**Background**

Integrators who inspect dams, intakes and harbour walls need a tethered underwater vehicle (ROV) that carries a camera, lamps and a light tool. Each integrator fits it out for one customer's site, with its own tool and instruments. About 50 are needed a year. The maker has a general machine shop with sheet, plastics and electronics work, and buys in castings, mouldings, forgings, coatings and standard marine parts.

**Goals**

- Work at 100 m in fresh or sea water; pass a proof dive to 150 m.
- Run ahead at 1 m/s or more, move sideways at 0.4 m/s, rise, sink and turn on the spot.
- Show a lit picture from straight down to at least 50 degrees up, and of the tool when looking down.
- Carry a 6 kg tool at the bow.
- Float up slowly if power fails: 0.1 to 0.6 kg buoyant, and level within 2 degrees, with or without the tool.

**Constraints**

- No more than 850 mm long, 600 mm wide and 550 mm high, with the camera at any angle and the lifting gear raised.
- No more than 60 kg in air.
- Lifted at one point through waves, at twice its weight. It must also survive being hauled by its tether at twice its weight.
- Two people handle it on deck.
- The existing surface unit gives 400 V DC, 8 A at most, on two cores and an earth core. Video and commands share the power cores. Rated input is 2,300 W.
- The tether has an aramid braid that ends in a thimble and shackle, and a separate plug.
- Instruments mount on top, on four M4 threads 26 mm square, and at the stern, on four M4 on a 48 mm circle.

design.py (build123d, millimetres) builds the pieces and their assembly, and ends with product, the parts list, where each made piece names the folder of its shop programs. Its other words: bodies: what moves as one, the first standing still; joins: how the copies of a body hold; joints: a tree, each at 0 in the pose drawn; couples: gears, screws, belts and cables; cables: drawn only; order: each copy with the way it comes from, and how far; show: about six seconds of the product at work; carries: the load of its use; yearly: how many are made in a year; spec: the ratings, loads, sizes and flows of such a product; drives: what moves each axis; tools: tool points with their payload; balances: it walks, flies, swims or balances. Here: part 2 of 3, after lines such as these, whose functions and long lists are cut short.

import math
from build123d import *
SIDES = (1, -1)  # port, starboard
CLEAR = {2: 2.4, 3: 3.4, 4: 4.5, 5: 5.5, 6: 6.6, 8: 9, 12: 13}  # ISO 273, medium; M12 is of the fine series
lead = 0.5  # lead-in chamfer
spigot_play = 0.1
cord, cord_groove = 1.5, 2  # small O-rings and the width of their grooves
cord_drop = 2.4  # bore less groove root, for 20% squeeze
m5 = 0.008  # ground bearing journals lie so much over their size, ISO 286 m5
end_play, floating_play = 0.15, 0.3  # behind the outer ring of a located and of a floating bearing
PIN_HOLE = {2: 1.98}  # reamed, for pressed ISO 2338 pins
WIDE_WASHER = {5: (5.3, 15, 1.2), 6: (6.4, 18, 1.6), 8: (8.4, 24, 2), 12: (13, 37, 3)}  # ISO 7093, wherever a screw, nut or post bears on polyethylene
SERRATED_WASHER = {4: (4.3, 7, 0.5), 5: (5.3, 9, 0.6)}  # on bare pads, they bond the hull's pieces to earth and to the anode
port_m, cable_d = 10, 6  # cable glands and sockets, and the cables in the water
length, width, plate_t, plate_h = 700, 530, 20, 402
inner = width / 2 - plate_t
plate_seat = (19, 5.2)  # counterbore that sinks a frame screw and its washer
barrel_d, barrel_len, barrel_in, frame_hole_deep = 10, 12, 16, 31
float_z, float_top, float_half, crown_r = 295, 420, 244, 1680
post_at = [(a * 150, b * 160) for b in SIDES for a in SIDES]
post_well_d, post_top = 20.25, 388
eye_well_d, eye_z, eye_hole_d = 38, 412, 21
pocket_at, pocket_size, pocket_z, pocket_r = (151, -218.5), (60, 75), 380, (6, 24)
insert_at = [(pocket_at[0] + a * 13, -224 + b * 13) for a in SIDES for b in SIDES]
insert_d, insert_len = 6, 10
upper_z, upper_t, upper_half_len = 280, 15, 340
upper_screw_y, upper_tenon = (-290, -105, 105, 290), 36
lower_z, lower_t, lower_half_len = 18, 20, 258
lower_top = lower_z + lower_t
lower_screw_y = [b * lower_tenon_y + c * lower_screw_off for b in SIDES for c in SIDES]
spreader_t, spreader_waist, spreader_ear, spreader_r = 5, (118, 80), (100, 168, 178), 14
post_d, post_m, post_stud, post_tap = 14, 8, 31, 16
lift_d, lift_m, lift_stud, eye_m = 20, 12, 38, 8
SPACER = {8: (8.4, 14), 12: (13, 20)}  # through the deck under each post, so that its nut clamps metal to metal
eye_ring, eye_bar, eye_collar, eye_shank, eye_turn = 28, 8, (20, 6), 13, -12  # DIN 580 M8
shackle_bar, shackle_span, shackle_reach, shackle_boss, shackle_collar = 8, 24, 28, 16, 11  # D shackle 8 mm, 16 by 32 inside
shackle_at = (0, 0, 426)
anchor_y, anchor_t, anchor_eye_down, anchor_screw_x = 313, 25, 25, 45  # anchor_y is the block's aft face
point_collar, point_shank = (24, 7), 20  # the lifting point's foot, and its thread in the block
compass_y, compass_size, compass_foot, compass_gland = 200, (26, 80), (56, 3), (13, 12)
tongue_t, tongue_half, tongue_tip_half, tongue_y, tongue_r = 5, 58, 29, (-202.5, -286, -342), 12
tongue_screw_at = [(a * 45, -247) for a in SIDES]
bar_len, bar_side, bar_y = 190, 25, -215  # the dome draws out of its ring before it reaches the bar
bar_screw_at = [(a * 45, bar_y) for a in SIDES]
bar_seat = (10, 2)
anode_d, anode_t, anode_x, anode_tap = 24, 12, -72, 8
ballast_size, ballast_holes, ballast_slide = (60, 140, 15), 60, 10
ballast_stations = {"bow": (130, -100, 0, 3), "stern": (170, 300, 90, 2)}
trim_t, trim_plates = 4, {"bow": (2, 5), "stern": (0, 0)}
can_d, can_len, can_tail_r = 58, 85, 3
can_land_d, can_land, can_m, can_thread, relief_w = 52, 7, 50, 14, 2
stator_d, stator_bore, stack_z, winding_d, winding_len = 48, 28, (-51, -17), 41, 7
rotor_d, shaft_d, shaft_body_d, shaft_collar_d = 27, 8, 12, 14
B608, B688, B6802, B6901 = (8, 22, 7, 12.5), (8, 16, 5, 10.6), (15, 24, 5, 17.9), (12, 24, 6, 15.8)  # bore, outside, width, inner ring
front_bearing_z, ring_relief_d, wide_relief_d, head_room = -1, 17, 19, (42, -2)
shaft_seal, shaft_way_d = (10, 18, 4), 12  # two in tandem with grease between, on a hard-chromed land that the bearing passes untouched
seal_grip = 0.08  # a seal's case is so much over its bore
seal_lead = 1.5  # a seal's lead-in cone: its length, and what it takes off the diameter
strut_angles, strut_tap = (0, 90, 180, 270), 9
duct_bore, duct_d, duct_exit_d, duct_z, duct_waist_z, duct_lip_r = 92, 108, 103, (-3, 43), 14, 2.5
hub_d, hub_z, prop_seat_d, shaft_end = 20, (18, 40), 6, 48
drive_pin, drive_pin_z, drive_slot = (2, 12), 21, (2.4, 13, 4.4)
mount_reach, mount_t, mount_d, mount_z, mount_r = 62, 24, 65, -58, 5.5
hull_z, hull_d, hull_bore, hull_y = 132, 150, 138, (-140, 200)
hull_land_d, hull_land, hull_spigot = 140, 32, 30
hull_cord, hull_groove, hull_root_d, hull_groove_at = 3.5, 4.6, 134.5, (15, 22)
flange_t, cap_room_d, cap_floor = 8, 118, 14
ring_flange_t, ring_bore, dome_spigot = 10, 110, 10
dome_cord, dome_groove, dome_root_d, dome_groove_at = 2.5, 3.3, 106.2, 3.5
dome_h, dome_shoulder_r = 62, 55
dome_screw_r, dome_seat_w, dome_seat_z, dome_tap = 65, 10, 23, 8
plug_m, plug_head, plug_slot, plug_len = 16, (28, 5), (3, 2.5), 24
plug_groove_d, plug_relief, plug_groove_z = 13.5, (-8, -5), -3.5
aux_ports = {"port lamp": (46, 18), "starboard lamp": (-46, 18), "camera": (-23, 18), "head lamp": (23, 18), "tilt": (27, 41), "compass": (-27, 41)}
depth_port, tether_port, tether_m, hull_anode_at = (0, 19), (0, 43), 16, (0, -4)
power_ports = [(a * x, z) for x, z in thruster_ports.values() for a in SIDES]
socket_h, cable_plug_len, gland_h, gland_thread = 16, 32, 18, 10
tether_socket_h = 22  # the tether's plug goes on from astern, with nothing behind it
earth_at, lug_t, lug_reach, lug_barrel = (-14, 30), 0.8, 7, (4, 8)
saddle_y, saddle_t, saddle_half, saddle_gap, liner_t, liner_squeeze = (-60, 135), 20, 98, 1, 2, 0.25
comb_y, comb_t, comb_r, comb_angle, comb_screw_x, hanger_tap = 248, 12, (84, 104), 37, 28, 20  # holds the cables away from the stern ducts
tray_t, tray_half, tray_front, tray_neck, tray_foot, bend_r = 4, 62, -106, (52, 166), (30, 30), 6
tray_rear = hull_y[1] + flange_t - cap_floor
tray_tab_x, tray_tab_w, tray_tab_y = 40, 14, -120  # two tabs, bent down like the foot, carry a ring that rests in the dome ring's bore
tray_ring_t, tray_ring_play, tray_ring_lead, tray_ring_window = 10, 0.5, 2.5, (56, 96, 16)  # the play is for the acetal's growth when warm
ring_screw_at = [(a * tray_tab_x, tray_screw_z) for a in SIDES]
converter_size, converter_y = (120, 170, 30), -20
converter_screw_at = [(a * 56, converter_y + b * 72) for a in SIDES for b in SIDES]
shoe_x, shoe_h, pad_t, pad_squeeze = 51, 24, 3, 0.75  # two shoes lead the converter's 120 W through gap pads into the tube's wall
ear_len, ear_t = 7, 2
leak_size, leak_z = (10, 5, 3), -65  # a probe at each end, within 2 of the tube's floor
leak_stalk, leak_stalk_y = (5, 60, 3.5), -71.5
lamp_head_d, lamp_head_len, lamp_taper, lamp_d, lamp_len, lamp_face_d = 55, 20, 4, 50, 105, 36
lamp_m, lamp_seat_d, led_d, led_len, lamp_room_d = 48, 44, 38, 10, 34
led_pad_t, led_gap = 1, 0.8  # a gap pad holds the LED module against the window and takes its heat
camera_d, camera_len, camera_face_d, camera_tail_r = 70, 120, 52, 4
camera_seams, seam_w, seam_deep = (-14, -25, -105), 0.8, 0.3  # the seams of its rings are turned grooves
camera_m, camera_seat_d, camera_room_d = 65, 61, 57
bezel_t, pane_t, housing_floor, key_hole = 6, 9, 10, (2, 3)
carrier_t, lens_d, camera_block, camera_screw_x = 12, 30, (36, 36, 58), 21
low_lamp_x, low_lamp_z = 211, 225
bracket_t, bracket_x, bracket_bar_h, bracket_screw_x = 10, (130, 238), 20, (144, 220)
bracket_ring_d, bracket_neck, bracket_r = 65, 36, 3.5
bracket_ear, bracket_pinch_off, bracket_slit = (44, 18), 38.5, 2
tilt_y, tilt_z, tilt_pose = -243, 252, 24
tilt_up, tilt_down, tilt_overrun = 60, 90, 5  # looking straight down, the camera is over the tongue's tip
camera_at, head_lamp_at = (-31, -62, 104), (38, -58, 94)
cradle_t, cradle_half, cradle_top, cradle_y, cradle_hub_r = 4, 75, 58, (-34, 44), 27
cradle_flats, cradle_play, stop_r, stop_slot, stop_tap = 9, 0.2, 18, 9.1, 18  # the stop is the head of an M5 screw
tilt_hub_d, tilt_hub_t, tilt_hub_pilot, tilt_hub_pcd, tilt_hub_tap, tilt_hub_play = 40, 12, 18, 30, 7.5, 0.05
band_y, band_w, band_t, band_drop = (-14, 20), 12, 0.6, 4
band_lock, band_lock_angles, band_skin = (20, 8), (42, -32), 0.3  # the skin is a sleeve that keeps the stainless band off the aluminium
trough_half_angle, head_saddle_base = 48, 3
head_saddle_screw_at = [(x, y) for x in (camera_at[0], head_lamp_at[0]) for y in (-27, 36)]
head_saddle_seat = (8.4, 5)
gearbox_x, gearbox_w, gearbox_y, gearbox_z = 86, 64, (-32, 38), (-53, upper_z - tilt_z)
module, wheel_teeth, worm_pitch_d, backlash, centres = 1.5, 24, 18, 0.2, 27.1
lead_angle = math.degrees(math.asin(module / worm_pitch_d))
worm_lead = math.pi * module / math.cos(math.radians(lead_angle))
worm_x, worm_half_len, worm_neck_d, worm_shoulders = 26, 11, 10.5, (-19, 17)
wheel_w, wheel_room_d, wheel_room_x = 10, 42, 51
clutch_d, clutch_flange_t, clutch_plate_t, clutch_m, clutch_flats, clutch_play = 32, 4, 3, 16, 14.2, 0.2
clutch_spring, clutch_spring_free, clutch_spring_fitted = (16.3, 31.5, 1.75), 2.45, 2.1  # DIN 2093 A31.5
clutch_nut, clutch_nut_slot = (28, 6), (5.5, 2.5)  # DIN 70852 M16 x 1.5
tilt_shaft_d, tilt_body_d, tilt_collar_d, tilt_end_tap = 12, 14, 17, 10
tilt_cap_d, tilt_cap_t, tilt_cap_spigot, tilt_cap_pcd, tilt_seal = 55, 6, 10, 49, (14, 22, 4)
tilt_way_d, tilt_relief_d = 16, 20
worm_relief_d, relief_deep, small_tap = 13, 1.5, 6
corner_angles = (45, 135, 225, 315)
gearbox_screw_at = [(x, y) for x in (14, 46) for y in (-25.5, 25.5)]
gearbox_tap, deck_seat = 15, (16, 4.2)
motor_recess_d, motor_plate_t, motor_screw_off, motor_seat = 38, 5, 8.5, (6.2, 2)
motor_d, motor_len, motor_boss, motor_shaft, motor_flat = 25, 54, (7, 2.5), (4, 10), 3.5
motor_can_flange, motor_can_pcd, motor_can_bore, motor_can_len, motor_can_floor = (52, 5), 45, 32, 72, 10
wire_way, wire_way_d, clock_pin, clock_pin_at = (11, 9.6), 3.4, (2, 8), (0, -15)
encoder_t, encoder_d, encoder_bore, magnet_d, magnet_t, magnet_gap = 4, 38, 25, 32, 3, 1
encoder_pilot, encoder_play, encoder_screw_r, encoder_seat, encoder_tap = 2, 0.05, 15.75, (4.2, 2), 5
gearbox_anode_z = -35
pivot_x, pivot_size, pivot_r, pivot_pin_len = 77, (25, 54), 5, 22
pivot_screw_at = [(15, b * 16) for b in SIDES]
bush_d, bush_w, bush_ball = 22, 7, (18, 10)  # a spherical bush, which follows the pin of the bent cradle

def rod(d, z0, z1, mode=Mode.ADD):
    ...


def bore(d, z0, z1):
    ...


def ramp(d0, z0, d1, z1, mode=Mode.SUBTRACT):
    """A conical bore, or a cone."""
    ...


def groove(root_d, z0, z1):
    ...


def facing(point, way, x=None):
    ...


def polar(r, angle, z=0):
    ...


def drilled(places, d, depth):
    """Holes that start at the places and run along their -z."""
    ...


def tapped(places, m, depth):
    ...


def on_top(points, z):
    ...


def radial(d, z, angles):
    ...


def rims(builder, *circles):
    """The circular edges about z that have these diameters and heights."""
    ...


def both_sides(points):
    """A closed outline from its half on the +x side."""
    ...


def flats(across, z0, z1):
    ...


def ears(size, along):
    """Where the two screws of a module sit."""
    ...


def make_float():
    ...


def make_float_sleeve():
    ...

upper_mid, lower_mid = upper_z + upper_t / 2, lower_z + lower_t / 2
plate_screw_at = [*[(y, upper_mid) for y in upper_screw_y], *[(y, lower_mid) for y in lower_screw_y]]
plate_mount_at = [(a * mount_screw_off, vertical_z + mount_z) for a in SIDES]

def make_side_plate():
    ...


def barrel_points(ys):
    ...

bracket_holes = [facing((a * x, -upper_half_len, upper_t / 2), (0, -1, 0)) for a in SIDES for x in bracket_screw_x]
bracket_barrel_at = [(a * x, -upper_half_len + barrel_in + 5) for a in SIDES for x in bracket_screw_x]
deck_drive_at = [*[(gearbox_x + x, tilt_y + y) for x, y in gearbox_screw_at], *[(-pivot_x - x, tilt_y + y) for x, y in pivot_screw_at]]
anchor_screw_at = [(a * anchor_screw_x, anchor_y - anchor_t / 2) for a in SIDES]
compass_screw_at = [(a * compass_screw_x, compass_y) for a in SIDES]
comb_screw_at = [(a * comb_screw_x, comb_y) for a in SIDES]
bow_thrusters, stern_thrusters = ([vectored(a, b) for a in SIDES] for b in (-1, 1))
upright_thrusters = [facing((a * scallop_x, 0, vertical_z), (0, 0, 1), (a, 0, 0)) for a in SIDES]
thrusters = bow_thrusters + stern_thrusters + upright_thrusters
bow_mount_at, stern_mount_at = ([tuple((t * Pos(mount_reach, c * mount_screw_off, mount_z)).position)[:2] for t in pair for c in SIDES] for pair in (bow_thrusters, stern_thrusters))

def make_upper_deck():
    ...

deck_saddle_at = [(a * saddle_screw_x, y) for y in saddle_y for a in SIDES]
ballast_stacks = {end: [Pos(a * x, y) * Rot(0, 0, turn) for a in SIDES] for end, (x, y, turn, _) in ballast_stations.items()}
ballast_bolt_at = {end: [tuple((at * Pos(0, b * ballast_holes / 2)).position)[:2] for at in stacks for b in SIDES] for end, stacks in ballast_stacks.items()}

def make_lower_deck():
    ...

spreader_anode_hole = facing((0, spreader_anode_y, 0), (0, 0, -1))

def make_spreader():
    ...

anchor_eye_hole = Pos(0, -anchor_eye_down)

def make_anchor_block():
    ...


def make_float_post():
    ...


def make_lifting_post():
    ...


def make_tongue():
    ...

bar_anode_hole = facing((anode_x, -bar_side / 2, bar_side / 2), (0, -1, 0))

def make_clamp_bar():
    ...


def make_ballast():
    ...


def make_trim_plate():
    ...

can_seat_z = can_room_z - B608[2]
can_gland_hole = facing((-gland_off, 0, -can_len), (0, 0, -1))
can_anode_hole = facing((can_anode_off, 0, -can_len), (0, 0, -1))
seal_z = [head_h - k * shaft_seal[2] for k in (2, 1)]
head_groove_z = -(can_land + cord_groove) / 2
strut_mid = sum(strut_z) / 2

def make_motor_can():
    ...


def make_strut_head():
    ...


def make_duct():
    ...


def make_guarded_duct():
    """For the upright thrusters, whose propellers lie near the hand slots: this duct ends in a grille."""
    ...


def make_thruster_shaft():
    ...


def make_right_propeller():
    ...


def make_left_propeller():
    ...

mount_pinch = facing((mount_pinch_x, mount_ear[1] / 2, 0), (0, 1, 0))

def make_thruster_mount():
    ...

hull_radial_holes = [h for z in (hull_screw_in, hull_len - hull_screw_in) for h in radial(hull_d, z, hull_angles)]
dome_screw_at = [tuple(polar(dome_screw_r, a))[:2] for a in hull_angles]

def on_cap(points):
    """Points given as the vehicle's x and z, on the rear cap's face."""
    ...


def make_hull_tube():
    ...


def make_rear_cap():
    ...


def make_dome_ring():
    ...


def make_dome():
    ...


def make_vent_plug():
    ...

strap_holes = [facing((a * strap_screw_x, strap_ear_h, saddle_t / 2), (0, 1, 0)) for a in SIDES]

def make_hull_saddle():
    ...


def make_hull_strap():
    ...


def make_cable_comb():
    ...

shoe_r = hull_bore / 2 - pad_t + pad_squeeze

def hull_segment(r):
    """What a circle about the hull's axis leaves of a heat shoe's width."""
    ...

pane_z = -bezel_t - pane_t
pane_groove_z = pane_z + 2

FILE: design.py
led_seat_z = pane_z - led_len - led_gap


def window_mouth(builder, m, seat_d):
    bore(m, -bezel_t - relief_w - lead, 0)
    bore(m + 0.4, -bezel_t - relief_w - lead, -bezel_t - lead)
    bore(seat_d, pane_z, 0)
    chamfer(rims(builder, (seat_d, -bezel_t - relief_w - lead)), lead)


def make_lamp_body():
    with BuildPart() as p:
        rod(lamp_head_d, -lamp_head_len, 0)
        ramp(lamp_head_d, -lamp_head_len, lamp_d, -lamp_head_len - lamp_taper, Mode.ADD)
        rod(lamp_d, -lamp_len, 0)
        window_mouth(p, lamp_m, lamp_seat_d)
        bore(led_d + spigot_play, led_seat_z, 0)
        bore(lamp_room_d, housing_floor - lamp_len, 0)
        bore(port_m, -lamp_len, 0)
        chamfer(rims(p, (lamp_head_d, 0), (lamp_d, -lamp_len)), 1)
    return p.part


def make_camera_housing():
    with BuildPart() as p:
        rod(camera_d, -camera_len, 0)
        window_mouth(p, camera_m, camera_seat_d)
        bore(camera_seat_d, pane_z - carrier_t, pane_z)
        bore(camera_room_d, housing_floor - camera_len, 0)
        bore(port_m, -camera_len, 0)
        chamfer(rims(p, (camera_d, 0)), lead)
        fillet(rims(p, (camera_d, -camera_len)), camera_tail_r)
        for z in camera_seams:
            groove(camera_d - 2 * seam_deep, z - seam_w, z)
    return p.part


def key_holes(m, face_d):
    return [tuple(polar((m + face_d) / 4, a))[:2] for a in corner_angles]


def bezel(m, face_d):
    with BuildPart() as p:
        rod(m, -bezel_t, 0)
        bore(face_d + 0.4, -bezel_t, 0)
        chamfer(rims(p, (m, -bezel_t), (m, 0)), lead)
        drilled(on_top(key_holes(m, face_d), 0), *key_hole)
    return p.part


def pane(seat_d, face_d):
    with BuildPart() as p:
        rod(seat_d - spigot_play, pane_z, -bezel_t)
        rod(face_d, -bezel_t, -lead)
        groove(seat_d - cord_drop, pane_groove_z, pane_groove_z + cord_groove)
        chamfer(rims(p, (seat_d - spigot_play, pane_z), (face_d, -lead)), lead)
    return p.part


def make_lamp_bezel():
    return bezel(lamp_m, lamp_face_d)


def make_camera_bezel():
    return bezel(camera_m, camera_face_d)


def make_lamp_window():
    return pane(lamp_seat_d, lamp_face_d)


def make_camera_window():
    return pane(camera_seat_d, camera_face_d)


carrier_z = pane_z - carrier_t
carrier_holes = [facing((a * camera_screw_x, 0, carrier_z), (0, 0, -1)) for a in SIDES]


def make_camera_carrier():
    with BuildPart() as p:
        rod(camera_seat_d - spigot_play, carrier_z, pane_z)
        bore(lens_d + 0.2, carrier_z, pane_z)
        chamfer(rims(p, (camera_seat_d - spigot_play, carrier_z), (lens_d + 0.2, carrier_z)), lead)
        tapped(carrier_holes, 3, small_tap)
    return p.part


# The lamp bracket lies flat: x outboard and y up from the lamp's axis. Turned over, it serves the other side.
bracket_top = float_z - low_lamp_z
bracket_screw_at = [(x - low_lamp_x, upper_mid - low_lamp_z) for x in bracket_screw_x]
bracket_pinch = facing((-bracket_pinch_off, -bracket_ear[1] / 2, 0), (0, -1, 0))


def make_lamp_bracket():
    (x0, x1), under = (x - low_lamp_x for x in bracket_x), bracket_top - bracket_bar_h
    with BuildPart() as p:
        with BuildSketch() as plan:
            Circle(bracket_ring_d / 2)
            Rectangle(bracket_neck, bracket_top, align=(Align.CENTER, Align.MIN))
            Rectangle(*bracket_ear, align=(Align.MAX, Align.CENTER))
            Polygon((x0, under), (x1, under), (x1, bracket_top), (x0, bracket_top), align=None)
            fillet([v for v in plan.vertices() if v.Y > bracket_ear[1] or (abs(v.Y) > 1 and -bracket_ear[0] < v.X < 0)], bracket_r)
            Circle(lamp_head_d / 2, mode=Mode.SUBTRACT)
        extrude(amount=bracket_t / 2, both=True)
        Box(bracket_ring_d, bracket_slit, bracket_t, align=(Align.MAX, Align.CENTER, Align.CENTER), mode=Mode.SUBTRACT)
        drilled(on_top(bracket_screw_at, bracket_t / 2), CLEAR[6], bracket_t)
        drilled([bracket_pinch], CLEAR[4], bracket_ear[1] / 2)
        drilled([bracket_pinch], 4, bracket_ear[1])
    return p.part


# Head

def double_d(play, d=tilt_shaft_d, across=cradle_flats):
    """The hole for a shaft with two flats."""
    with BuildSketch() as section:
        Circle((d + play) / 2)
        Rectangle(2 * d, across + play, mode=Mode.INTERSECT)
    return section.sketch


def cradle_arm(shoulder, driven):
    """An arm of the cradle about the tilt axis, up to the height where its bend begins."""
    with BuildSketch() as arm:
        with BuildLine():
            Polyline((cradle_y[0], shoulder - 10), (cradle_y[0], shoulder), (cradle_y[1], shoulder), (cradle_y[1], shoulder - 10))
            Polyline((cradle_y[0], shoulder - 10), (-cradle_hub_r, 0))
            Polyline((cradle_y[1], shoulder - 10), (cradle_hub_r, 0))
            ThreePointArc((-cradle_hub_r, 0), (0, -cradle_hub_r), (cradle_hub_r, 0))
        make_face()
        if driven:
            Circle((tilt_hub_pilot + cradle_play) / 2, mode=Mode.SUBTRACT)
            with Locations(*tilt_hub_screw_at):
                Circle(CLEAR[4] / 2, mode=Mode.SUBTRACT)
        else:
            add(double_d(cradle_play), mode=Mode.SUBTRACT)
            swing = tilt_up + tilt_down + 2 * tilt_overrun
            SlotArc(CenterArc((0, 0), stop_r, -90 - tilt_down - tilt_overrun, swing, mode=Mode.PRIVATE), stop_slot, mode=Mode.SUBTRACT)
    return arm.sketch


cradle_shoulder = cradle_top - cradle_t - bend_r
tilt_hub_screw_at = [tuple(polar(tilt_hub_pcd / 2, a))[:2] for a in corner_angles]


def make_cradle():
    inside = cradle_half - cradle_t
    with BuildPart() as p:
        with BuildSketch(Plane.XZ.offset(-cradle_y[0])) as arch:
            Polygon(*both_sides([(cradle_half, 0), (cradle_half, cradle_top)]), align=None)
            fillet(arch.vertices().group_by(Axis.Y)[-1], bend_r + cradle_t)
            with BuildSketch(mode=Mode.SUBTRACT) as room:
                Polygon(*both_sides([(inside, 0), (inside, cradle_top - cradle_t)]), align=None)
                fillet(room.vertices().group_by(Axis.Y)[-1], bend_r)
            split(bisect_by=Plane.XZ.offset(-cradle_shoulder), keep=Keep.BOTTOM)
        extrude(amount=cradle_y[0] - cradle_y[1])
        extrude(Plane.YZ.offset(inside) * cradle_arm(cradle_shoulder, True), amount=cradle_t, dir=(1, 0, 0))
        extrude(Plane.YZ.offset(-inside) * cradle_arm(cradle_shoulder, False), amount=cradle_t, dir=(-1, 0, 0))
        drilled(on_top(head_saddle_screw_at, cradle_top), 4, cradle_t)
    return p.part


def make_tilt_hub():
    with BuildPart() as p:
        rod(tilt_hub_d, -tilt_hub_t, 0)
        rod(tilt_hub_pilot, 0, cradle_t)
        chamfer(rims(p, (tilt_hub_d, -tilt_hub_t), (tilt_hub_pilot, cradle_t)), lead)
        extrude(double_d(tilt_hub_play), amount=tilt_hub_t, both=True, mode=Mode.SUBTRACT)
        tapped(on_top(tilt_hub_screw_at, 0), 4, tilt_hub_tap)
    return p.part


def make_head_saddle():
    troughs = ((camera_at, camera_d), (head_lamp_at, lamp_d))
    reach = math.sin(math.radians(trough_half_angle))
    across = Plane.XZ.offset(-cradle_y[0])
    with BuildPart() as p:
        with BuildSketch(across):
            left, right = camera_at[0] - camera_d / 2 * reach, head_lamp_at[0] + lamp_d / 2 * reach
            Polygon((left, cradle_top), (right, cradle_top), (right, cradle_top + head_saddle_base), (left, cradle_top + head_saddle_base), align=None)
            for (x, _, z), d in troughs:
                with Locations((x, cradle_top)):
                    Rectangle(d * reach, z - cradle_top, align=(Align.CENTER, Align.MIN))
                with Locations((x, z)):
                    Circle(d / 2, mode=Mode.SUBTRACT)
            Polygon(*both_sides([(cradle_half, 0), (cradle_half, head_lamp_at[2] - 12)]), align=None, mode=Mode.INTERSECT)
        extrude(amount=cradle_y[0] - cradle_y[1])
        for y in band_y:
            with BuildSketch(Plane.XZ.offset(-y)):
                for (x, _, z), d in troughs:
                    with Locations((x, z - band_drop)):
                        Circle(d / 2 + 2)
                        Circle(d / 2, mode=Mode.SUBTRACT)
            extrude(amount=band_w / 2 + 0.5, both=True, mode=Mode.SUBTRACT)
        seat_z = cradle_top + head_saddle_seat[1]
        drilled(on_top(head_saddle_screw_at, seat_z), CLEAR[4], head_saddle_seat[1])
        drilled(on_top(head_saddle_screw_at, seat_z + 20), head_saddle_seat[0], 20)
    return p.part


# Tilt drive

worm_z = -centres
worm_rear = worm_shoulders[1] + B608[2]
worm_front = worm_shoulders[0] - B688[2]
motor_face_y = worm_rear + motor_plate_t
gearbox_side = facing((0, 0, 0), (-1, 0, 0))
gearbox_back = facing((worm_x, gearbox_y[1], worm_z), (0, 1, 0))
gearbox_cap_holes = [facing((0, *tuple(polar(tilt_cap_pcd / 2, a))[:2]), (-1, 0, 0)) for a in corner_angles]
gearbox_can_holes = [facing((worm_x + u, gearbox_y[1], worm_z + v), (0, 1, 0)) for u, v, _ in (polar(motor_can_pcd / 2, a) for a in corner_angles)]
gearbox_wire_hole = facing((worm_x + wire_way[0], worm_rear, worm_z + wire_way[1]), (0, 1, 0))
gearbox_pin_hole = facing((worm_x + clock_pin_at[0], worm_rear, worm_z + clock_pin_at[1]), (0, 1, 0))
gearbox_anode_hole = facing((gearbox_w, 0, gearbox_anode_z), (1, 0, 0))
encoder_screw_at = [(a * encoder_screw_r, 0) for a in SIDES]
gearbox_encoder_holes = [facing((wheel_room_x, y, z), (-1, 0, 0)) for y, z in encoder_screw_at]
wire_way_deep, clock_pin_deep = 20, 4


def make_tilt_housing():
    with BuildPart() as p:
        with Locations((0, gearbox_y[0], gearbox_z[0])):
            Box(gearbox_w, gearbox_y[1] - gearbox_y[0], gearbox_z[1] - gearbox_z[0], align=Align.MIN)
        drilled([gearbox_side], wheel_room_d, wheel_room_x - encoder_pilot)
        drilled([gearbox_side], encoder_d + encoder_play, wheel_room_x)
        drilled([gearbox_side], B6901[1], wheel_room_x + B6901[2] + end_play)
        drilled([gearbox_side], wide_relief_d, wheel_room_x + B6901[2] + relief_deep)
        drilled([gearbox_back], motor_recess_d, gearbox_y[1] - worm_rear)
        drilled([gearbox_back], B608[1], gearbox_y[1] - worm_shoulders[0])
        drilled([gearbox_back], B688[1], gearbox_y[1] - worm_front + end_play)
        drilled([gearbox_back], worm_relief_d, gearbox_y[1] - worm_front + relief_deep)
        mouths = [((0, 0, 0), wheel_room_d), ((wheel_room_x, 0, 0), B6901[1]), (gearbox_back.position, motor_recess_d), ((worm_x, worm_rear, worm_z), B608[1])]
        chamfer([e for e in p.edges().filter_by(GeomType.CIRCLE) if any((e.arc_center - Vector(at)).length < 0.01 and abs(2 * e.radius - d) < 0.01 for at, d in mouths)], lead)
        tapped(gearbox_encoder_holes, 2, encoder_tap)
        tapped([gearbox_anode_hole], 5, anode_tap)
        tapped(gearbox_cap_holes + gearbox_can_holes, 3, small_tap)
        tapped(on_top(gearbox_screw_at, gearbox_z[1]), 5, gearbox_tap)
        drilled([gearbox_wire_hole], wire_way_d, wire_way_deep)
        drilled([gearbox_pin_hole], PIN_HOLE[clock_pin[0]], clock_pin_deep)
    return p.part


tilt_cap_groove_z = 3
tilt_cap_screw_at = [tuple(polar(tilt_cap_pcd / 2, a))[:2] for a in corner_angles]
tilt_bearing_x = tilt_cap_spigot - B6802[2]


def make_tilt_cap():
    with BuildPart() as p:
        rod(tilt_cap_d, -tilt_cap_t, 0)
        rod(wheel_room_d - spigot_play, 0, tilt_cap_spigot)
        groove(wheel_room_d - cord_drop, tilt_cap_groove_z, tilt_cap_groove_z + cord_groove)
        bore(tilt_seal[1], -tilt_cap_t, 2 * tilt_seal[2] - tilt_cap_t)
        bore(tilt_way_d, -tilt_cap_t, tilt_cap_spigot)
        bore(tilt_relief_d, tilt_bearing_x - 1, tilt_cap_spigot)
        bore(B6802[1], tilt_bearing_x, tilt_cap_spigot)
        chamfer(rims(p, (tilt_seal[1], -tilt_cap_t), (B6802[1], tilt_cap_spigot), (wheel_room_d - spigot_play, tilt_cap_spigot)), lead)
        drilled(on_top(tilt_cap_screw_at, 0), CLEAR[3], tilt_cap_t)
    return p.part


tilt_shoulder = cradle_half - gearbox_x
pivot_tip = 0.3 - cradle_t  # short of the face, so that the end screw clamps
tilt_tip = tilt_shoulder + pivot_tip - tilt_hub_t
wheel_from, wheel_to = worm_x - wheel_w / 2, worm_x + wheel_w / 2
clutch_flange_x, clutch_flats_x = wheel_from - clutch_flange_t, wheel_to - 1
clutch_spring_x = wheel_to + clutch_plate_t
clutch_nut_x = clutch_spring_x + clutch_spring_fitted
magnet_x = wheel_room_x - encoder_t - magnet_gap - magnet_t


def make_tilt_shaft():
    """It steps down from journal to seal land to hub end, so that no bearing passes over the land, and no lip over the flats."""
    land_from = -tilt_cap_t - 1
    with BuildPart() as p:
        rod(tilt_shaft_d, tilt_tip, land_from)
        ramp(tilt_shaft_d, land_from - 2 * seal_lead, tilt_seal[0], land_from, Mode.ADD)
        rod(tilt_seal[0], land_from, tilt_bearing_x)
        rod(B6802[0] + m5, tilt_bearing_x, tilt_cap_spigot)
        rod(tilt_collar_d, tilt_cap_spigot, clutch_flange_x)
        rod(clutch_d, clutch_flange_x, wheel_from)
        rod(clutch_m, wheel_from, magnet_x)
        rod(tilt_body_d, magnet_x, wheel_room_x)
        rod(B6901[0] + m5, wheel_room_x, wheel_room_x + B6901[2])
        chamfer(rims(p, (tilt_shaft_d, tilt_tip), (B6901[0] + m5, wheel_room_x + B6901[2]), (clutch_m, magnet_x)), lead)
        chamfer(rims(p, (tilt_body_d, wheel_room_x), (B6802[0] + m5, tilt_bearing_x)), 0.3)
        flats(cradle_flats, tilt_tip, tilt_shoulder)
        flats(clutch_flats, clutch_flats_x, magnet_x)
        tapped([facing((0, 0, tilt_tip), (0, 0, -1))], 5, tilt_end_tap)
    return p.part


def make_clutch_plate():
    with BuildPart() as p:
        rod(clutch_d, 0, clutch_plate_t)
        extrude(double_d(clutch_play, clutch_m, clutch_flats), amount=clutch_plate_t, mode=Mode.SUBTRACT)
    return p.part


wheel_pitch_r, wheel_bore = wheel_teeth * worm_lead / (2 * math.pi), clutch_m + 0.04
wheel_lead = 2 * math.pi * wheel_pitch_r / math.tan(math.radians(lead_angle))


def wheel_blank():
    with BuildPart() as p:
        rod(2 * (wheel_pitch_r + module), wheel_from, wheel_to)
        bore(wheel_bore, wheel_from, wheel_to)
        chamfer(rims(p, (wheel_bore, wheel_from)), lead)
    return p.part


def make_worm_wheel():
    pressure = math.atan(math.tan(math.radians(20)) / math.cos(math.radians(lead_angle)))
    base_r, tip_r, root_r = wheel_pitch_r * math.cos(pressure), wheel_pitch_r + module, wheel_pitch_r - 1.25 * module
    involute = lambda a: math.tan(a) - a
    half_tooth = lambda r: math.degrees((worm_lead / 2 - backlash) / (2 * wheel_pitch_r) + involute(pressure) - involute(math.acos(min(base_r / r, 1))))
    twist = math.degrees(wheel_w * math.tan(math.radians(lead_angle)) / wheel_pitch_r)
    step = 360 / wheel_teeth
    with BuildSketch(Plane.XY.offset(wheel_from)) as teeth:
        with BuildLine():
            for k in range(wheel_teeth):
                mid = k * step - twist / 2
                for side in SIDES:
                    Line(polar(root_r, mid + side * half_tooth(base_r)), polar(base_r, mid + side * half_tooth(base_r)))
                    ThreePointArc(*[polar(r, mid + side * half_tooth(r)) for r in (base_r, wheel_pitch_r, tip_r)])
                ThreePointArc(*[polar(tip_r, mid + side * half_tooth(tip_r)) for side in (-1, 0, 1)])
                ThreePointArc(polar(root_r, mid + half_tooth(base_r)), polar(root_r, mid + step / 2), polar(root_r, mid + step - half_tooth(base_r)))
        make_face()
    with BuildPart() as p:
        add(Solid.extrude_linear_with_rotation(teeth.sketch.face(), (0, 0, wheel_from), (0, 0, wheel_w), twist))
        bore(wheel_bore, wheel_from, wheel_to)
        ramp(wheel_bore + 2 * lead, wheel_from, wheel_bore, wheel_from + lead)
    return p.part


worm_d, worm_root_d = worm_pitch_d + 2 * module, worm_pitch_d - 2.5 * module
worm_root_w = worm_lead / 2 - 2.5 * module * math.tan(math.radians(20))
worm_socket, worm_pilot = 5.5, (3, 8)


def d_shape(play):
    """The gearmotor's D-shaft."""
    with BuildSketch() as section:
        Circle(motor_shaft[0] / 2 + play)
        with Locations((motor_flat - motor_shaft[0] / 2 + play, 0)):
            Rectangle(motor_shaft[0], motor_shaft[0], align=(Align.MIN, Align.CENTER), mode=Mode.SUBTRACT)
    return section.sketch


def worm_blank():
    with BuildPart() as p:
        rod(shaft_d + m5, worm_front, worm_rear)
        rod(worm_neck_d, *worm_shoulders)
        rod(worm_d, -worm_half_len, worm_half_len)
        chamfer(rims(p, (shaft_d + m5, worm_front), (shaft_d + m5, worm_rear)), lead)
    return p.part


def make_worm():
    flare = (worm_d / 2 + 0.3 - worm_root_d / 2) * math.tan(math.radians(20))
    with BuildSketch(Plane.XZ) as gap:
        Polygon((worm_root_d / 2, -worm_root_w / 2), (worm_d / 2 + 0.3, -worm_root_w / 2 - flare), (worm_d / 2 + 0.3, worm_root_w / 2 + flare),
                (worm_root_d / 2, worm_root_w / 2), align=None)
    with BuildPart() as one_turn:
        sweep(gap.sketch, Wire([Edge.make_helix(worm_lead, worm_lead, worm_pitch_d / 2)]), is_frenet=True)
    with BuildPart() as p:
        add(worm_blank().rotate(Axis.Z, 90))
        for k in range(-3, 3):
            add(one_turn.part.moved(Pos(0, 0, k * worm_lead)), mode=Mode.SUBTRACT)
        extrude(Plane.XY.offset(worm_rear) * d_shape(0.03), amount=-worm_socket, mode=Mode.SUBTRACT)
        drilled([Pos(0, 0, worm_rear)], *worm_pilot)
    return p.part


def on_worm_axis(points):
    """Points given as x and z from the worm's axis, on a piece whose z lies along the worm."""
    return [(-x, z) for x, z in points]


motor_screw_at = [(a * motor_screw_off, 0) for a in SIDES]
motor_screw_seats = [facing((x, y, 0), (0, 0, -1)) for x, y in motor_screw_at]


def make_motor_plate():
    with BuildPart() as p:
        rod(motor_recess_d - spigot_play, 0, motor_plate_t)
        bore(motor_boss[0] + spigot_play, 0, motor_plate_t)
        bore(ring_relief_d, 0, lead)
        chamfer(rims(p, (motor_recess_d - spigot_play, 0)), lead)
        drilled(motor_screw_seats, CLEAR[3], motor_plate_t)
        drilled(motor_screw_seats, motor_seat[0], motor_seat[1] + lead)
        drilled(on_top(on_worm_axis([wire_way]), motor_plate_t), wire_way_d, motor_plate_t)
        drilled(on_top(on_worm_axis([clock_pin_at]), motor_plate_t), clock_pin[0] + 0.1, motor_plate_t)
    return p.part


tilt_can_spigot = gearbox_y[1] - motor_face_y
tilt_can_groove_z = -5.5
tilt_can_screw_at = [tuple(polar(motor_can_pcd / 2, a))[:2] for a in corner_angles]


def make_tilt_can():
    with BuildPart() as p:
        rod(motor_recess_d - spigot_play, -tilt_can_spigot, 0)
        rod(motor_can_flange[0], 0, motor_can_flange[1])
        rod(motor_recess_d, 0, motor_can_len)
        groove(motor_recess_d - cord_drop, tilt_can_groove_z, tilt_can_groove_z + cord_groove)
        bore(motor_can_bore, -tilt_can_spigot, motor_can_len - motor_can_floor)
        bore(port_m, 0, motor_can_len)
        chamfer(rims(p, (motor_recess_d - spigot_play, -tilt_can_spigot), (motor_recess_d, motor_can_len)), lead)
        drilled(on_top(tilt_can_screw_at, motor_can_flange[1]), CLEAR[3], motor_can_flange[1])
    return p.part


pivot_side = facing((0, 0, 0), (-1, 0, 0))
pivot_stop_hole = facing((0, 0, -stop_r), (-1, 0, 0))
bush_seat_deep = (bush_ball[1] + bush_w) / 2


def make_pivot_block():
    with BuildPart() as p:
        with BuildSketch(Plane.YZ) as side:
            Polygon(*both_sides([(pivot_size[1] / 2, -pivot_size[1] / 2), (pivot_size[1] / 2, gearbox_z[1])]), align=None)
            fillet(side.vertices().group_by(Axis.Y)[0], pivot_r)
        extrude(amount=pivot_size[0])
        drilled([pivot_side], bush_ball[0], pivot_size[0])
        drilled([pivot_side], bush_d, bush_seat_deep)
        chamfer([e for e in p.edges().filter_by(GeomType.CIRCLE) if e.arc_center.length < 0.01], lead)
        tapped([pivot_stop_hole], 5, stop_tap)
        tapped(on_top(pivot_screw_at, gearbox_z[1]), 5, gearbox_tap)
    return p.part


def make_pivot_pin():
    with BuildPart() as p:
        rod(tilt_shaft_d, pivot_tip, pivot_pin_len)
        chamfer(rims(p, (tilt_shaft_d, pivot_tip), (tilt_shaft_d, pivot_pin_len)), lead)
        flats(cradle_flats, pivot_tip, 0)
        tapped([facing((0, 0, pivot_tip), (0, 0, -1))], 5, tilt_end_tap)
    return p.part


# Standard parts and bought units

CAP_HEAD = {2: (3.8, 2, 1.5), 3: (5.5, 3, 2.5), 4: (7, 4, 3), 5: (8.5, 5, 4), 6: (10, 6, 5), 8: (13, 8, 6)}  # ISO 4762: head, height, key
BUTTON_HEAD = {3: (5.7, 1.65, 2), 4: (7.6, 2.2, 2.5), 5: (9.5, 2.75, 3), 6: (10.5, 3.3, 4), 8: (14, 4.4, 5)}  # ISO 7380
LOCK_NUT = {5: (8, 4.7, 6.2), 8: (13, 6.8, 9.2), 12: (18, 10.8, 14.4)}  # ISO 7040: flats, hexagon, height
dome_nut_deep = 9.5


def hexagon(across, z0, z1, mode=Mode.ADD):
    with BuildSketch(Plane.XY.offset(z0)) as section:
        RegularPolygon(across / 2, 6, major_radius=False)
    extrude(section.sketch, amount=z1 - z0, mode=mode)


def cap_screw(m, long):
    d, high, key = CAP_HEAD[m]
    with BuildPart() as p:
        rod(d, 0, high)
        rod(m, -long, 0)
        hexagon(key, 0.45 * high, high, Mode.SUBTRACT)
    return p.part

def button_screw(m, long):
    d, high, key = BUTTON_HEAD[m]
    with BuildPart() as p:
        with BuildSketch(Plane.XZ):
            with BuildLine():
                Polyline((0.22 * d, high), (0, high), (0, -long), (m / 2, -long), (m / 2, 0), (d / 2, 0), (d / 2, 0.15 * high))
                RadiusArc((0.22 * d, high), (d / 2, 0.15 * high), 0.6 * d)
            make_face()
        revolve(axis=Axis.Z)
        hexagon(key, 0.4 * high, high, Mode.SUBTRACT)
    return p.part


def hex_bolt(long):
    """ISO 4017 M8."""
    with BuildPart() as p:
        hexagon(13, 0, 5.3)
        rod(8, -long, 0)
    return p.part


def lock_nut(m):
    across, body, high = LOCK_NUT[m]
    with BuildPart() as p:
        hexagon(across, 0, body)
        rod(0.9 * across, body, high)
        bore(m, 0, high)
    return p.part


def dome_nut():
    """DIN 986 M6."""
    with BuildPart() as p:
        hexagon(10, 0, 5.5)
        rod(9.8, 5.5, 10.5)
        fillet(rims(p, (9.8, 10.5)), 3.5)
        bore(prop_seat_d, 0, dome_nut_deep)
    return p.part


def sleeve(inside, outside, z0, z1):
    with BuildPart() as p:
        rod(outside, z0, z1)
        bore(inside, z0, z1)
    return p.part


def washer(inside, outside, thick):
    return sleeve(inside, outside, 0, thick)


def on_washers(m, seats):
    return [seat * Pos(0, 0, WIDE_WASHER[m][2]) for seat in seats]


def dowel(d, long):
    with BuildPart() as p:
        rod(d, 0, long)
        chamfer(p.edges().filter_by(GeomType.CIRCLE), d / 10)
    return p.part


def bearing_ring(inside, outside, wide, seat):
    with BuildPart() as p:
        rod(outside, 0, wide)
        bore(inside, 0, wide)
        chamfer(rims(p, (seat, 0), (seat, wide)), 0.3)
    return p.part


def inner_ring(bearing):
    return bearing_ring(bearing[0], bearing[3], bearing[2], bearing[0])


def outer_ring(bearing):
    return bearing_ring(bearing[3] + 0.5, bearing[1], bearing[2], bearing[1])


def ring_bore_for(root_d):
    """The stock O-ring that a groove stretches a little."""
    return math.floor(root_d)


def o_ring(root_d, thick):
    with BuildPart() as p:
        Torus((ring_bore_for(root_d) + thick) / 2, thick / 2)
    return p.part


def lip_seal(inside, outside, wide):
    with BuildPart() as p:
        rod(outside + seal_grip, 0, wide)
        bore(inside + 1.5, 0, wide - 1)
        bore(inside, 0, wide)
    return p.part


def spacer(m):
    return sleeve(*SPACER[m], 0, upper_t - WIDE_WASHER[m][2])


def bush_ring():
    with BuildPart() as p:
        rod(bush_d, -bush_w / 2, bush_w / 2)
        Sphere(bush_ball[0] / 2 + 0.02, mode=Mode.SUBTRACT)
    return p.part


def bush_eye():
    with BuildPart() as p:
        rod(bush_d, -bush_ball[1] / 2, bush_ball[1] / 2)
        Sphere(bush_ball[0] / 2, mode=Mode.INTERSECT)
        bore(tilt_shaft_d + 0.05, -bush_d, bush_d)
    return p.part


def disc_spring():
    """As fitted: its rim on z = 0, its bore's edge under the nut."""
    (inside, outside, thick), high, land = clutch_spring, clutch_spring_fitted, 0.5
    with BuildPart() as p:
        with BuildSketch(Plane.XZ):
            Polygon((inside / 2, high - thick), (outside / 2 - land, 0), (outside / 2, 0), (outside / 2, thick), (inside / 2 + land, high), (inside / 2, high), align=None)
        revolve(axis=Axis.Z)
    return p.part


def slotted_nut():
    (across, high), (wide, deep) = clutch_nut, clutch_nut_slot
    with BuildPart() as p:
        rod(across, 0, high)
        bore(clutch_m, 0, high)
        with PolarLocations(across / 2, 4):
            Box(2 * deep, wide, 2 * high, mode=Mode.SUBTRACT)
    return p.part


def encoder_head():
    with BuildPart() as p:
        rod(encoder_d, -encoder_t, 0)
        bore(encoder_bore, -encoder_t, 0)
        seats = [facing((x, y, -encoder_t), (0, 0, -1)) for x, y in encoder_screw_at]
        drilled(seats, CLEAR[2], encoder_t)
        drilled(seats, *encoder_seat)
    return p.part


def probe_stalk():
    d, long, stud = leak_stalk
    with BuildPart() as p:
        rod(d, -long, 0)
        rod(3, 0, stud)
    return p.part


def barrel_nut(long):
    with BuildPart() as p:
        rod(barrel_d, -long / 2, long / 2)
        drilled(radial(barrel_d, 0, [0]), 6, barrel_d)
        with Locations((0, 0, long / 2)):
            Box(barrel_d, 1.2, 3, mode=Mode.SUBTRACT)
    return p.part


def eye_bolt(collar=eye_collar, shank=eye_shank):
    with BuildPart() as p:
        rod(collar[0], 0, collar[1])
        rod(eye_m, -shank, 0)
        with Locations((0, 0, (eye_ring + eye_bar) / 2 + 0.2)):
            Torus(eye_ring / 2, eye_bar / 2, rotation=(0, 90, 0))
    return p.part


def shackle_bow():
    half = shackle_span / 2
    with BuildPart() as p:
        with BuildLine() as path:
            Line((half, 0), (half, -shackle_reach))
            ThreePointArc((half, -shackle_reach), (0, -shackle_reach - half), (-half, -shackle_reach))
            Line((-half, -shackle_reach), (-half, 0))
        with BuildSketch(Plane.XZ):
            with Locations((half, 0)):
                Circle(shackle_bar / 2)
        sweep(path=path.line)
        for a, hole in zip(SIDES, (shackle_bar, shackle_bar + 0.4)):
            with Locations(facing((a * half, 0, 0), (1, 0, 0))):
                rod(shackle_boss, -shackle_bar / 2 - 0.2, shackle_bar / 2 + 0.2)
                bore(hole, -shackle_bar, shackle_bar)
    return p.part


shackle_outside = shackle_span / 2 + shackle_bar / 2 + 0.2


def shackle_pin():
    with BuildPart() as p:
        rod(shackle_bar, -2 * shackle_outside, 0)
        rod(shackle_collar, 0, 2)
        with BuildSketch(Plane.XZ):
            with Locations((0, 7)):
                RectangleRounded(10, 12, 4)
            with Locations((0, 8)):
                Circle(1.5, mode=Mode.SUBTRACT)
        extrude(amount=1.5, both=True)
    return p.part


def stator():
    with BuildPart() as p:
        rod(stator_d, *stack_z)
        rod(winding_d, stack_z[0] - winding_len, stack_z[1] + winding_len)
        bore(stator_bore, -can_len, 0)
    return p.part


def gland():
    with BuildPart() as p:
        rod(port_m, -gland_thread, 0)
        hexagon(14, 0, 6)
        rod(13, 6, gland_h)
        fillet(rims(p, (13, gland_h)), 2)
        bore(cable_d + 0.4, -gland_thread, gland_h)
    return p.part


def bulkhead_socket(m, across, high):
    with BuildPart() as p:
        rod(m, -cap_floor - 2, 0)
        hexagon(across, 0, 6)
        rod(across - 2, 6, high)
        bore(across - 6, high - 6, high)
        with Locations(((across - 6) / 2, 0, high - 3)):
            Box(2, 1.5, 6)
    return p.part


def cable_plug():
    with BuildPart() as p:
        rod(16, -8, 10)
        with Locations((0, 0, 10)):
            Cone(6.5, 4.5, cable_plug_len - 10, align=(Align.CENTER, Align.CENTER, Align.MIN))
        bore(12, -8, 0)
    return p.part


def depth_sensor():
    with BuildPart() as p:
        rod(port_m, -cap_floor - 2, 0)
        hexagon(14, 0, 8)
        bore(4, 5, 8)
    return p.part


def compass_unit():
    (across, high), (long, thick) = compass_size, compass_foot
    with BuildPart() as p:
        with BuildSketch():
            SlotOverall(long, across + 2)
        extrude(amount=thick)
        rod(across, 0, high)
        fillet(rims(p, (across, high)), 3)
        rod(compass_gland[0], -compass_gland[1], 0)
        drilled([Pos(x, 0, thick) for x, _ in compass_screw_at], CLEAR[4], thick)
    return p.part


def leak_probe():
    with BuildPart() as p:
        Box(*leak_size, align=(Align.CENTER, Align.CENTER, Align.MAX))
    return p.part


def earth_lug():
    with BuildPart() as p:
        with BuildSketch():
            with Locations((0, lug_reach / 2)):
                SlotCenterToCenter(lug_reach, 8, rotation=90)
        extrude(amount=lug_t)
        bore(4.3, 0, lug_t)
        with Locations((0, lug_reach)):
            rod(lug_barrel[0], 0, lug_barrel[1])
    return p.part


def heat_pad():
    with BuildPart() as p:
        with BuildSketch(Plane.XZ):
            hull_segment(shoe_r + pad_t)
            Circle(shoe_r, mode=Mode.SUBTRACT)
        extrude(amount=converter_size[1] / 2, both=True)
    return p.part


def converter():
    with BuildPart() as p:
        Box(*converter_size, align=(Align.CENTER, Align.CENTER, Align.MIN))
        chamfer(p.edges().filter_by(Axis.Y).group_by(Axis.Z)[-1], 3)
        drilled([facing((x, y - converter_y, 0), (0, 0, -1)) for x, y in converter_screw_at], 4, 8)
    return p.part


def eared_module(size, along):
    plate = [s + 2 * ear_len * (k == along) for k, s in enumerate(size[:2])]
    with BuildPart() as p:
        Box(*plate, ear_t, align=(Align.CENTER, Align.CENTER, Align.MIN))
        Box(*size, align=(Align.CENTER, Align.CENTER, Align.MIN))
        drilled(on_top(ears(size, along), ear_t), CLEAR[3], ear_t)
    return p.part


def led_module():
    with BuildPart() as p:
        rod(led_d, pane_z - led_len, pane_z)
        rod(30, pane_z - 45, pane_z - led_len)
        with Locations((0, 0, pane_z - 3)):
            Cone(7, 16, 6, mode=Mode.SUBTRACT)
    return p.part


def camera_module():
    with BuildPart() as p:
        rod(lens_d, carrier_z, pane_z - 1)
        rod(2 * camera_screw_x + 8, carrier_z - ear_t, carrier_z)
        with Locations((0, 0, carrier_z)):
            Box(*camera_block, align=(Align.CENTER, Align.CENTER, Align.MAX))
        drilled([Pos(h.position) for h in carrier_holes], CLEAR[3], ear_t)
        bore(lens_d - 6, pane_z - 3, pane_z)
        bore(lens_d - 16, pane_z - 5, pane_z)
    return p.part


def band_loop(d, thick, wide):
    with BuildPart() as p:
        with BuildSketch(Plane.XZ):
            with Locations((0, -band_drop / 2)):
                SlotCenterToCenter(band_drop, d + 2 * thick, rotation=90)
                SlotCenterToCenter(band_drop, d, rotation=90, mode=Mode.SUBTRACT)
        extrude(amount=wide / 2, both=True)
    return p.part


def lock_place(d, angle):
    return Rot(0, angle, 0) * facing((0, 0, d / 2 + band_skin + band_lock[1] / 2 + 0.1), (-math.copysign(1, angle), 0, 0), UP)


def band_clamp(d, angle):
    (long, thick), lock = band_lock, lock_place(d, angle)
    with BuildPart() as p:
        add(band_loop(d + 2 * band_skin, band_t, band_w))
        with Locations(lock):
            rod(thick, -long / 2, long / 4)
            bore(thick - 2 * band_t, -long / 2, long / 4 - band_t)
            rod(thick - 3, -long / 2, long / 4)
        with BuildSketch(Plane(lock).offset(long / 4)):
            RegularPolygon(3.5, 6, major_radius=False)
        extrude(amount=long / 4 + 1)
    return p.part


def band_sleeve(d, angle):
    """Covers the band all round, but for its lock."""
    with BuildPart() as p:
        add(band_loop(d, band_t + 2 * band_skin, band_w + 2 * band_skin))
        add(band_loop(d + 2 * band_skin, band_t, band_w), mode=Mode.SUBTRACT)
        with Locations(lock_place(d, angle)):
            Box(band_lock[1] + 0.2, 2 * band_w, band_lock[0] + 4, mode=Mode.SUBTRACT)
    return p.part


def gearmotor():
    with BuildPart() as p:
        rod(motor_d, 0, motor_len)
        rod(motor_boss[0], -motor_boss[1], 0)
        bore(motor_shaft[0] + 0.1, -motor_boss[1], 6)
        drilled(motor_screw_seats, 3, 5)
    return p.part


def gearmotor_shaft():
    with BuildPart() as p:
        rod(motor_shaft[0], -motor_boss[1] - 1, 6)
        extrude(d_shape(0), amount=-motor_shaft[1])
    return p.part


# Places

def along_y(x, y, z):
    """z of the piece points aft, its y up."""
    return facing((x, y, z), (0, 1, 0), (-1, 0, 0))


def forward(x, y, z):
    """z of the piece points ahead, its y up."""
    return facing((x, y, z), (0, -1, 0), (1, 0, 0))


UP, DOWN, AHEAD, AFT, PORT, STARBOARD = (0, 0, 1), (0, 0, -1), (0, -1, 0), (0, 1, 0), (1, 0, 0), (-1, 0, 0)
plates = [facing((a * inner, 0, 0), (a, 0, 0), (0, a, 0)) for a in SIDES]
tube, rear_cap, dome_ring = along_y(0, hull_y[0], hull_z), along_y(0, hull_y[1], hull_z), forward(0, hull_y[0], hull_z)
dome = dome_ring * Pos(0, 0, ring_flange_t)
tray_top, tray_under = Pos(0, 0, hull_z + tray_t / 2), Pos(0, 0, hull_z - tray_t / 2)
flipped = Rot(0, 180, 0)
saddles = [forward(0, y + saddle_t / 2, hull_z) for y in saddle_y]
head = Pos(0, tilt_y, tilt_z) * Rot(-tilt_pose, 0, 0)
camera = head * forward(*camera_at)
lamps = [*[forward(a * low_lamp_x, -length / 2, low_lamp_z) for a in SIDES], head * forward(*head_lamp_at)]
brackets = [facing((a * low_lamp_x, -length / 2 + bracket_t / 2, low_lamp_z), (0, -a, 0), (a, 0, 0)) for a in SIDES]
gearbox = Pos(gearbox_x, tilt_y, tilt_z)
tilt_fixed = gearbox * facing((0, 0, 0), PORT, AFT)
tilt_turning = head * facing((gearbox_x, 0, 0), PORT, AFT)
worm_line = gearbox * along_y(worm_x, 0, worm_z)
worm_turning = worm_line * Rot(0, 0, 90 + wheel_teeth * tilt_pose)
tilt_can = worm_line * Pos(0, 0, gearbox_y[1])
pivot_block = Pos(-pivot_x, tilt_y, tilt_z) * Rot(0, 0, 180)
blade_clock = [Rot(0, 0, a) for a in (20, 100, 0, 0, 30, 90)]
right_handed, left_handed = (0, 3, 4), (1, 2, 5)
signal_sockets, power_sockets = ([rear_cap * at for at in on_top(on_cap(ports), flange_t)] for ports in (aux_ports.values(), power_ports))
glands = [*[t * can_gland_hole for t in thrusters], *[at * facing((0, 0, -lamp_len), DOWN) for at in lamps],
          camera * facing((0, 0, -camera_len), DOWN), tilt_can * Pos(0, 0, motor_can_len)]
plate_seats, side_mount_seats = ([plate * at for plate in plates for at in on_top(points, plate_t - plate_seat[1])] for points in (plate_screw_at, plate_mount_at))
bow_mount_seats, saddle_seats = ([at * flipped for at in on_top(points, lower_z)] for points in (bow_mount_at, deck_saddle_at))
stern_mount_seats, anchor_seats = (on_top(points, float_z - plate_seat[1]) for points in (stern_mount_at, anchor_screw_at))
tongue_seats, ballast_feet = ([at * flipped for at in on_top(points, lower_z)] for points in (tongue_screw_at + bar_screw_at, sum(ballast_bolt_at.values(), [])))
ballast_layers = [[Pos(0, 0, lower_top + k * ballast_size[2]) * at for at in ballast_stacks[end]] for end, (*_, count) in ballast_stations.items() for k in range(count)]
trim_stacks = [(Pos(0, 0, lower_top + count * ballast_size[2]) * at, thin) for end, (*_, count) in ballast_stations.items() for at, thin in zip(ballast_stacks[end], trim_plates[end])]
trim_places = [at * Pos(0, 0, k * trim_t) for at, thin in trim_stacks for k in range(thin)]
ballast_seats = [Pos((at * Pos(0, b * ballast_holes / 2, thin * trim_t)).position) for at, thin in trim_stacks for b in SIDES]
drive_seats = on_top(deck_drive_at, float_z - deck_seat[1])
hanger_seats = on_top(comb_screw_at, float_z - deck_seat[1])
spreader = Pos(0, 0, upper_z - spreader_t)
anchor = spreader * along_y(0, anchor_y, 0)
compass = Pos(0, compass_y, upper_z)
clamp_bar = Pos(0, bar_y, lower_top + tongue_t)
# Each aluminium housing that carries stainless steel has its own zinc, on a bare face; but for the one on the clamp bar
anodes = [clamp_bar * bar_anode_hole, rear_cap * on_top(on_cap([hull_anode_at]), flange_t)[0], *[t * can_anode_hole for t in thrusters],
          gearbox * gearbox_anode_hole, spreader * spreader_anode_hole]
hull_seats, dome_seats = [tube * hole for hole in hull_radial_holes], [dome * at for at in on_top(dome_screw_at, dome_seat_z)]
shoe_seats = [at * flipped for at in on_top(converter_screw_at, hull_z - shoe_h / 2)]
tray_ring = forward(0, tray_tab_y, hull_z)
ring_seats = [tray_ring * at for at in on_top(ring_screw_at, tray_ring_t)]
stalk = tray_under * Pos(0, leak_stalk_y)
bush = pivot_block * facing((bush_ball[1] / 2, 0, 0), PORT)
strap_seats = [at * hole for at in saddles for hole in strap_holes]
shoes = [Pos(0, converter_y, hull_z) * Rot(0, 0, turn) for turn in (0, 180)]
earth = forward(earth_at[0], tray_rear, hull_z + earth_at[1]) * Rot(0, 0, 180)
camera_bands, lamp_bands = ([head * Pos(x, y, z) for y in band_y] for x, _, z in (camera_at, head_lamp_at))
tilt_hub = head * facing((cradle_half - cradle_t, 0, 0), PORT, AFT)
cradle_seats = [tilt_hub * facing((0, 0, -tilt_hub_t), DOWN), head * facing((cradle_t - cradle_half, 0, 0), PORT)]

if __name__ == "__main__":
    side_plate, float_post, ballast = make_side_plate(), make_float_post(), make_ballast()
    motor_can, strut_head, duct, thruster_shaft, thruster_mount = make_motor_can(), make_strut_head(), make_duct(), make_thruster_shaft(), make_thruster_mount()
    right_propeller, left_propeller = make_right_propeller(), make_left_propeller()
    hull_saddle, hull_strap = make_hull_saddle(), make_hull_strap()
    lamp_body, lamp_bezel, lamp_window, lamp_bracket = make_lamp_body(), make_lamp_bezel(), make_lamp_window(), make_lamp_bracket()
    rotors = [t * clock for t, clock in zip(thrusters, blade_clock)]
    seats_608 = [*[t * Pos(0, 0, can_seat_z) for t in thrusters], worm_line * Pos(0, 0, worm_shoulders[1])]
    seats_6901 = [*[t * Pos(0, 0, front_bearing_z) for t in thrusters], tilt_fixed * Pos(0, 0, wheel_room_x)]

    def copies(places, piece):
        return [place * piece for place in places]

    assembly = Compound(children=[
        Location() * make_float(),  # Float-1
        *copies(on_top(insert_at, pocket_z), sleeve(4, insert_d, -insert_len, 0)),  # Pocket insert
        *copies(on_top(post_at, float_z), make_float_sleeve()),  # Float sleeve
        *copies(plates, side_plate),  # Side plate
        Pos(0, 0, upper_z) * make_upper_deck(),  # Upper deck-1
        Pos(0, 0, lower_z) * make_lower_deck(),  # Lower deck-1
        *copies([*on_top(barrel_points(upper_screw_y), upper_mid), *on_top(barrel_points(lower_screw_y), lower_mid),
                 *[at * Rot(0, 0, 90) for at in on_top(bracket_barrel_at, upper_mid)]], barrel_nut(barrel_len)),  # Barrel nut
        *copies(plate_seats + bow_mount_seats + stern_mount_seats + side_mount_seats + saddle_seats + anchor_seats, washer(*WIDE_WASHER[6])),  # Frame washer
        *copies([*on_washers(6, plate_seats), *[Pos(0, -bracket_t, upper_z) * hole for hole in bracket_holes]], button_screw(6, 40)),  # Frame screw
        spreader * make_spreader(),  # Spreader-1
        *copies(on_top(post_at, upper_z), spacer(post_m)),  # Post spacer
        *copies(on_top(post_at, float_z - WIDE_WASHER[post_m][2]), washer(*WIDE_WASHER[post_m])),  # Post washer
        *copies(on_top(post_at, float_z), float_post),  # Float post
        *copies([at * flipped for at in on_top(post_at, upper_z - spreader_t)], lock_nut(post_m)),  # Post nut
        *copies(on_top(post_at, post_top), washer(8.4, 19, 2)),  # Float washer
        *copies(on_top(post_at, post_top + 2), button_screw(post_m, 16)),  # Float screw
        Pos(0, 0, upper_z) * spacer(lift_m),  # Lifting spacer-1
        Pos(0, 0, float_z - WIDE_WASHER[lift_m][2]) * washer(*WIDE_WASHER[lift_m]),  # Lifting washer-1
        Pos(0, 0, float_z) * make_lifting_post(),  # Lifting post-1
        spreader * flipped * lock_nut(lift_m),  # Lifting nut-1
        Pos(0, 0, eye_z) * Rot(0, 0, eye_turn) * eye_bolt(),  # Eye bolt-1
        anchor * anchor_eye_hole * eye_bolt(point_collar, point_shank),  # Tether point-1
        Pos(shackle_at) * shackle_bow(),  # Shackle bow-1
        Pos(shackle_at) * facing((-shackle_outside, 0, 0), STARBOARD, AFT) * shackle_pin(),  # Shackle pin-1
        anchor * make_anchor_block(),  # Anchor block-1
        *copies(on_washers(6, anchor_seats), button_screw(6, 30)),  # Anchor screw
        compass * compass_unit(),  # Compass-1
        *copies(on_top(compass_screw_at, upper_z + compass_foot[1]), button_screw(4, 10)),  # Compass screw
        forward(0, comb_y + comb_t / 2, hull_z) * make_cable_comb(),  # Cable comb-1
        *copies(on_washers(5, hanger_seats), button_screw(5, 35)),  # Hanger screw
        Pos(0, 0, lower_top) * make_tongue(),  # Tongue-1
        *copies(on_top(tongue_screw_at, lower_top + tongue_t), button_screw(5, 35)),  # Tongue screw
        clamp_bar * make_clamp_bar(),  # Clamp bar-1
        *copies(on_top(bar_screw_at, lower_top + tongue_t + bar_side - bar_seat[1]), cap_screw(5, 60)),  # Bar screw
        *copies(tongue_seats + drive_seats + cradle_seats + hanger_seats, washer(*WIDE_WASHER[5])),  # Small washer
        *copies(on_washers(5, tongue_seats), lock_nut(5)),  # Tongue nut
        *copies(sum(ballast_layers, []), ballast),  # Ballast plate
        *copies(trim_places, make_trim_plate()),  # Trim plate
        *copies(ballast_feet + ballast_seats, washer(*WIDE_WASHER[8])),  # Ballast washer
        *copies(on_washers(8, ballast_feet), hex_bolt(110)),  # Ballast bolt
        *copies(on_washers(8, ballast_seats), lock_nut(8)),  # Ballast nut
        *copies(anodes, sleeve(CLEAR[5], anode_d, 0, anode_t)),  # Anode
        *copies([at * Pos(0, 0, anode_t) for at in anodes], cap_screw(5, 18)),  # Anode screw

        *copies(thrusters, motor_can),  # Motor can
        *copies(thrusters, stator()),  # Stator
        *copies(rotors, thruster_shaft),  # Thruster shaft
        *copies(rotors, sleeve(shaft_body_d, rotor_d, *stack_z)),  # Rotor
        *copies(seats_608, inner_ring(B608)),  # Bearing 608 inner
        *copies(seats_608, outer_ring(B608)),  # Bearing 608 outer
        *copies(seats_6901, inner_ring(B6901)),  # Bearing 6901 inner
        *copies(seats_6901, outer_ring(B6901)),  # Bearing 6901 outer
        *copies(thrusters, strut_head),  # Strut head
        *copies([t * Pos(0, 0, head_groove_z + cord_groove / 2) for t in thrusters], o_ring(can_land_d - cord_drop, cord)),  # Can O-ring
        *copies([t * Pos(0, 0, z) for t in thrusters for z in seal_z], lip_seal(*shaft_seal)),  # Shaft seal
        *copies([r * facing((-drive_pin[1] / 2, 0, drive_pin_z), PORT) for r in rotors], dowel(*drive_pin)),  # Drive pin
        *copies([rotors[k] for k in right_handed], right_propeller),  # Right propeller
        *copies([rotors[k] for k in left_handed], left_propeller),  # Left propeller
        *copies([r * Pos(0, 0, hub_z[1]) for r in rotors], dome_nut()),  # Propeller nut
        *copies(bow_thrusters + stern_thrusters, duct),  # Duct
        *copies(upright_thrusters, make_guarded_duct()),  # Guarded duct
        *copies([t * at for t in thrusters for at in radial(duct_d, strut_mid, strut_angles)], cap_screw(3, 16)),  # Duct screw
        *copies([t * Pos(0, 0, mount_z) for t in thrusters], thruster_mount),  # Thruster mount
        *copies([t * Pos(0, 0, mount_z) * mount_pinch for t in thrusters], cap_screw(5, 16)),  # Pinch screw
        *copies(on_washers(6, bow_mount_seats + side_mount_seats), button_screw(6, 30)),  # Mount screw
        *copies(on_washers(6, stern_mount_seats), button_screw(6, 25)),  # Stern mount screw
        *copies(glands, gland()),  # Gland

        tube * make_hull_tube(),  # Hull tube-1
        rear_cap * make_rear_cap(),  # Rear cap-1
        dome_ring * make_dome_ring(),  # Dome ring-1
        dome * make_dome(),  # Dome-1
        *copies([end * Pos(0, 0, -at - hull_groove / 2) for end in (dome_ring, rear_cap) for at in hull_groove_at], o_ring(hull_root_d, hull_cord)),  # Hull O-ring
        dome * Pos(0, 0, -dome_groove_at - dome_groove / 2) * o_ring(dome_root_d, dome_cord),  # Dome O-ring-1
        *copies(hull_seats, washer(*SERRATED_WASHER[4])),  # Hull washer
        *copies([at * Pos(0, 0, SERRATED_WASHER[4][2]) for at in hull_seats], button_screw(4, 10)),  # Hull screw
        *copies(dome_seats, washer(*SERRATED_WASHER[5])),  # Dome washer
        *copies([at * Pos(0, 0, SERRATED_WASHER[5][2]) for at in dome_seats], cap_screw(5, 30)),  # Dome screw
        dome * Pos(0, 0, dome_h) * make_vent_plug(),  # Vent plug-1
        dome * Pos(0, 0, dome_h + plug_groove_z + cord_groove / 2) * o_ring(plug_m + 2 - cord_drop, cord),  # Plug O-ring-1
        *copies(signal_sockets, bulkhead_socket(port_m, 14, socket_h)),  # Signal socket
        *copies([at * Pos(0, 0, socket_h) for at in signal_sockets], cable_plug()),  # Signal plug
        *copies(power_sockets, bulkhead_socket(port_m, 14, socket_h)),  # Power socket
        *copies([at * Pos(0, 0, socket_h) for at in power_sockets], cable_plug()),  # Power plug
        rear_cap * on_top(on_cap([tether_port]), flange_t)[0] * bulkhead_socket(tether_m, 22, tether_socket_h),  # Tether socket-1
        rear_cap * on_top(on_cap([depth_port]), flange_t)[0] * depth_sensor(),  # Depth sensor-1
        *copies([rear_cap * Pos(0, leak_z, -hull_spigot), stalk * along_y(0, leak_size[2] / 2, -leak_stalk[1] - leak_size[1] / 2)], leak_probe()),  # Leak probe
        stalk * probe_stalk(),  # Probe stalk-1
        earth * earth_lug(),  # Earth lug-1
        earth * Pos(0, 0, lug_t) * cap_screw(4, 6),  # Earth screw-1
        *copies([at * Pos(0, 0, saddle_t / 2) for at in saddles], sleeve(hull_d, hull_d + 2 * liner_t, -saddle_t / 2, saddle_t / 2)),  # Hull liner
        *copies(saddles, hull_saddle),  # Hull saddle
        *copies(saddles, hull_strap),  # Hull strap
        *copies(on_washers(6, saddle_seats), button_screw(6, 35)),  # Saddle screw
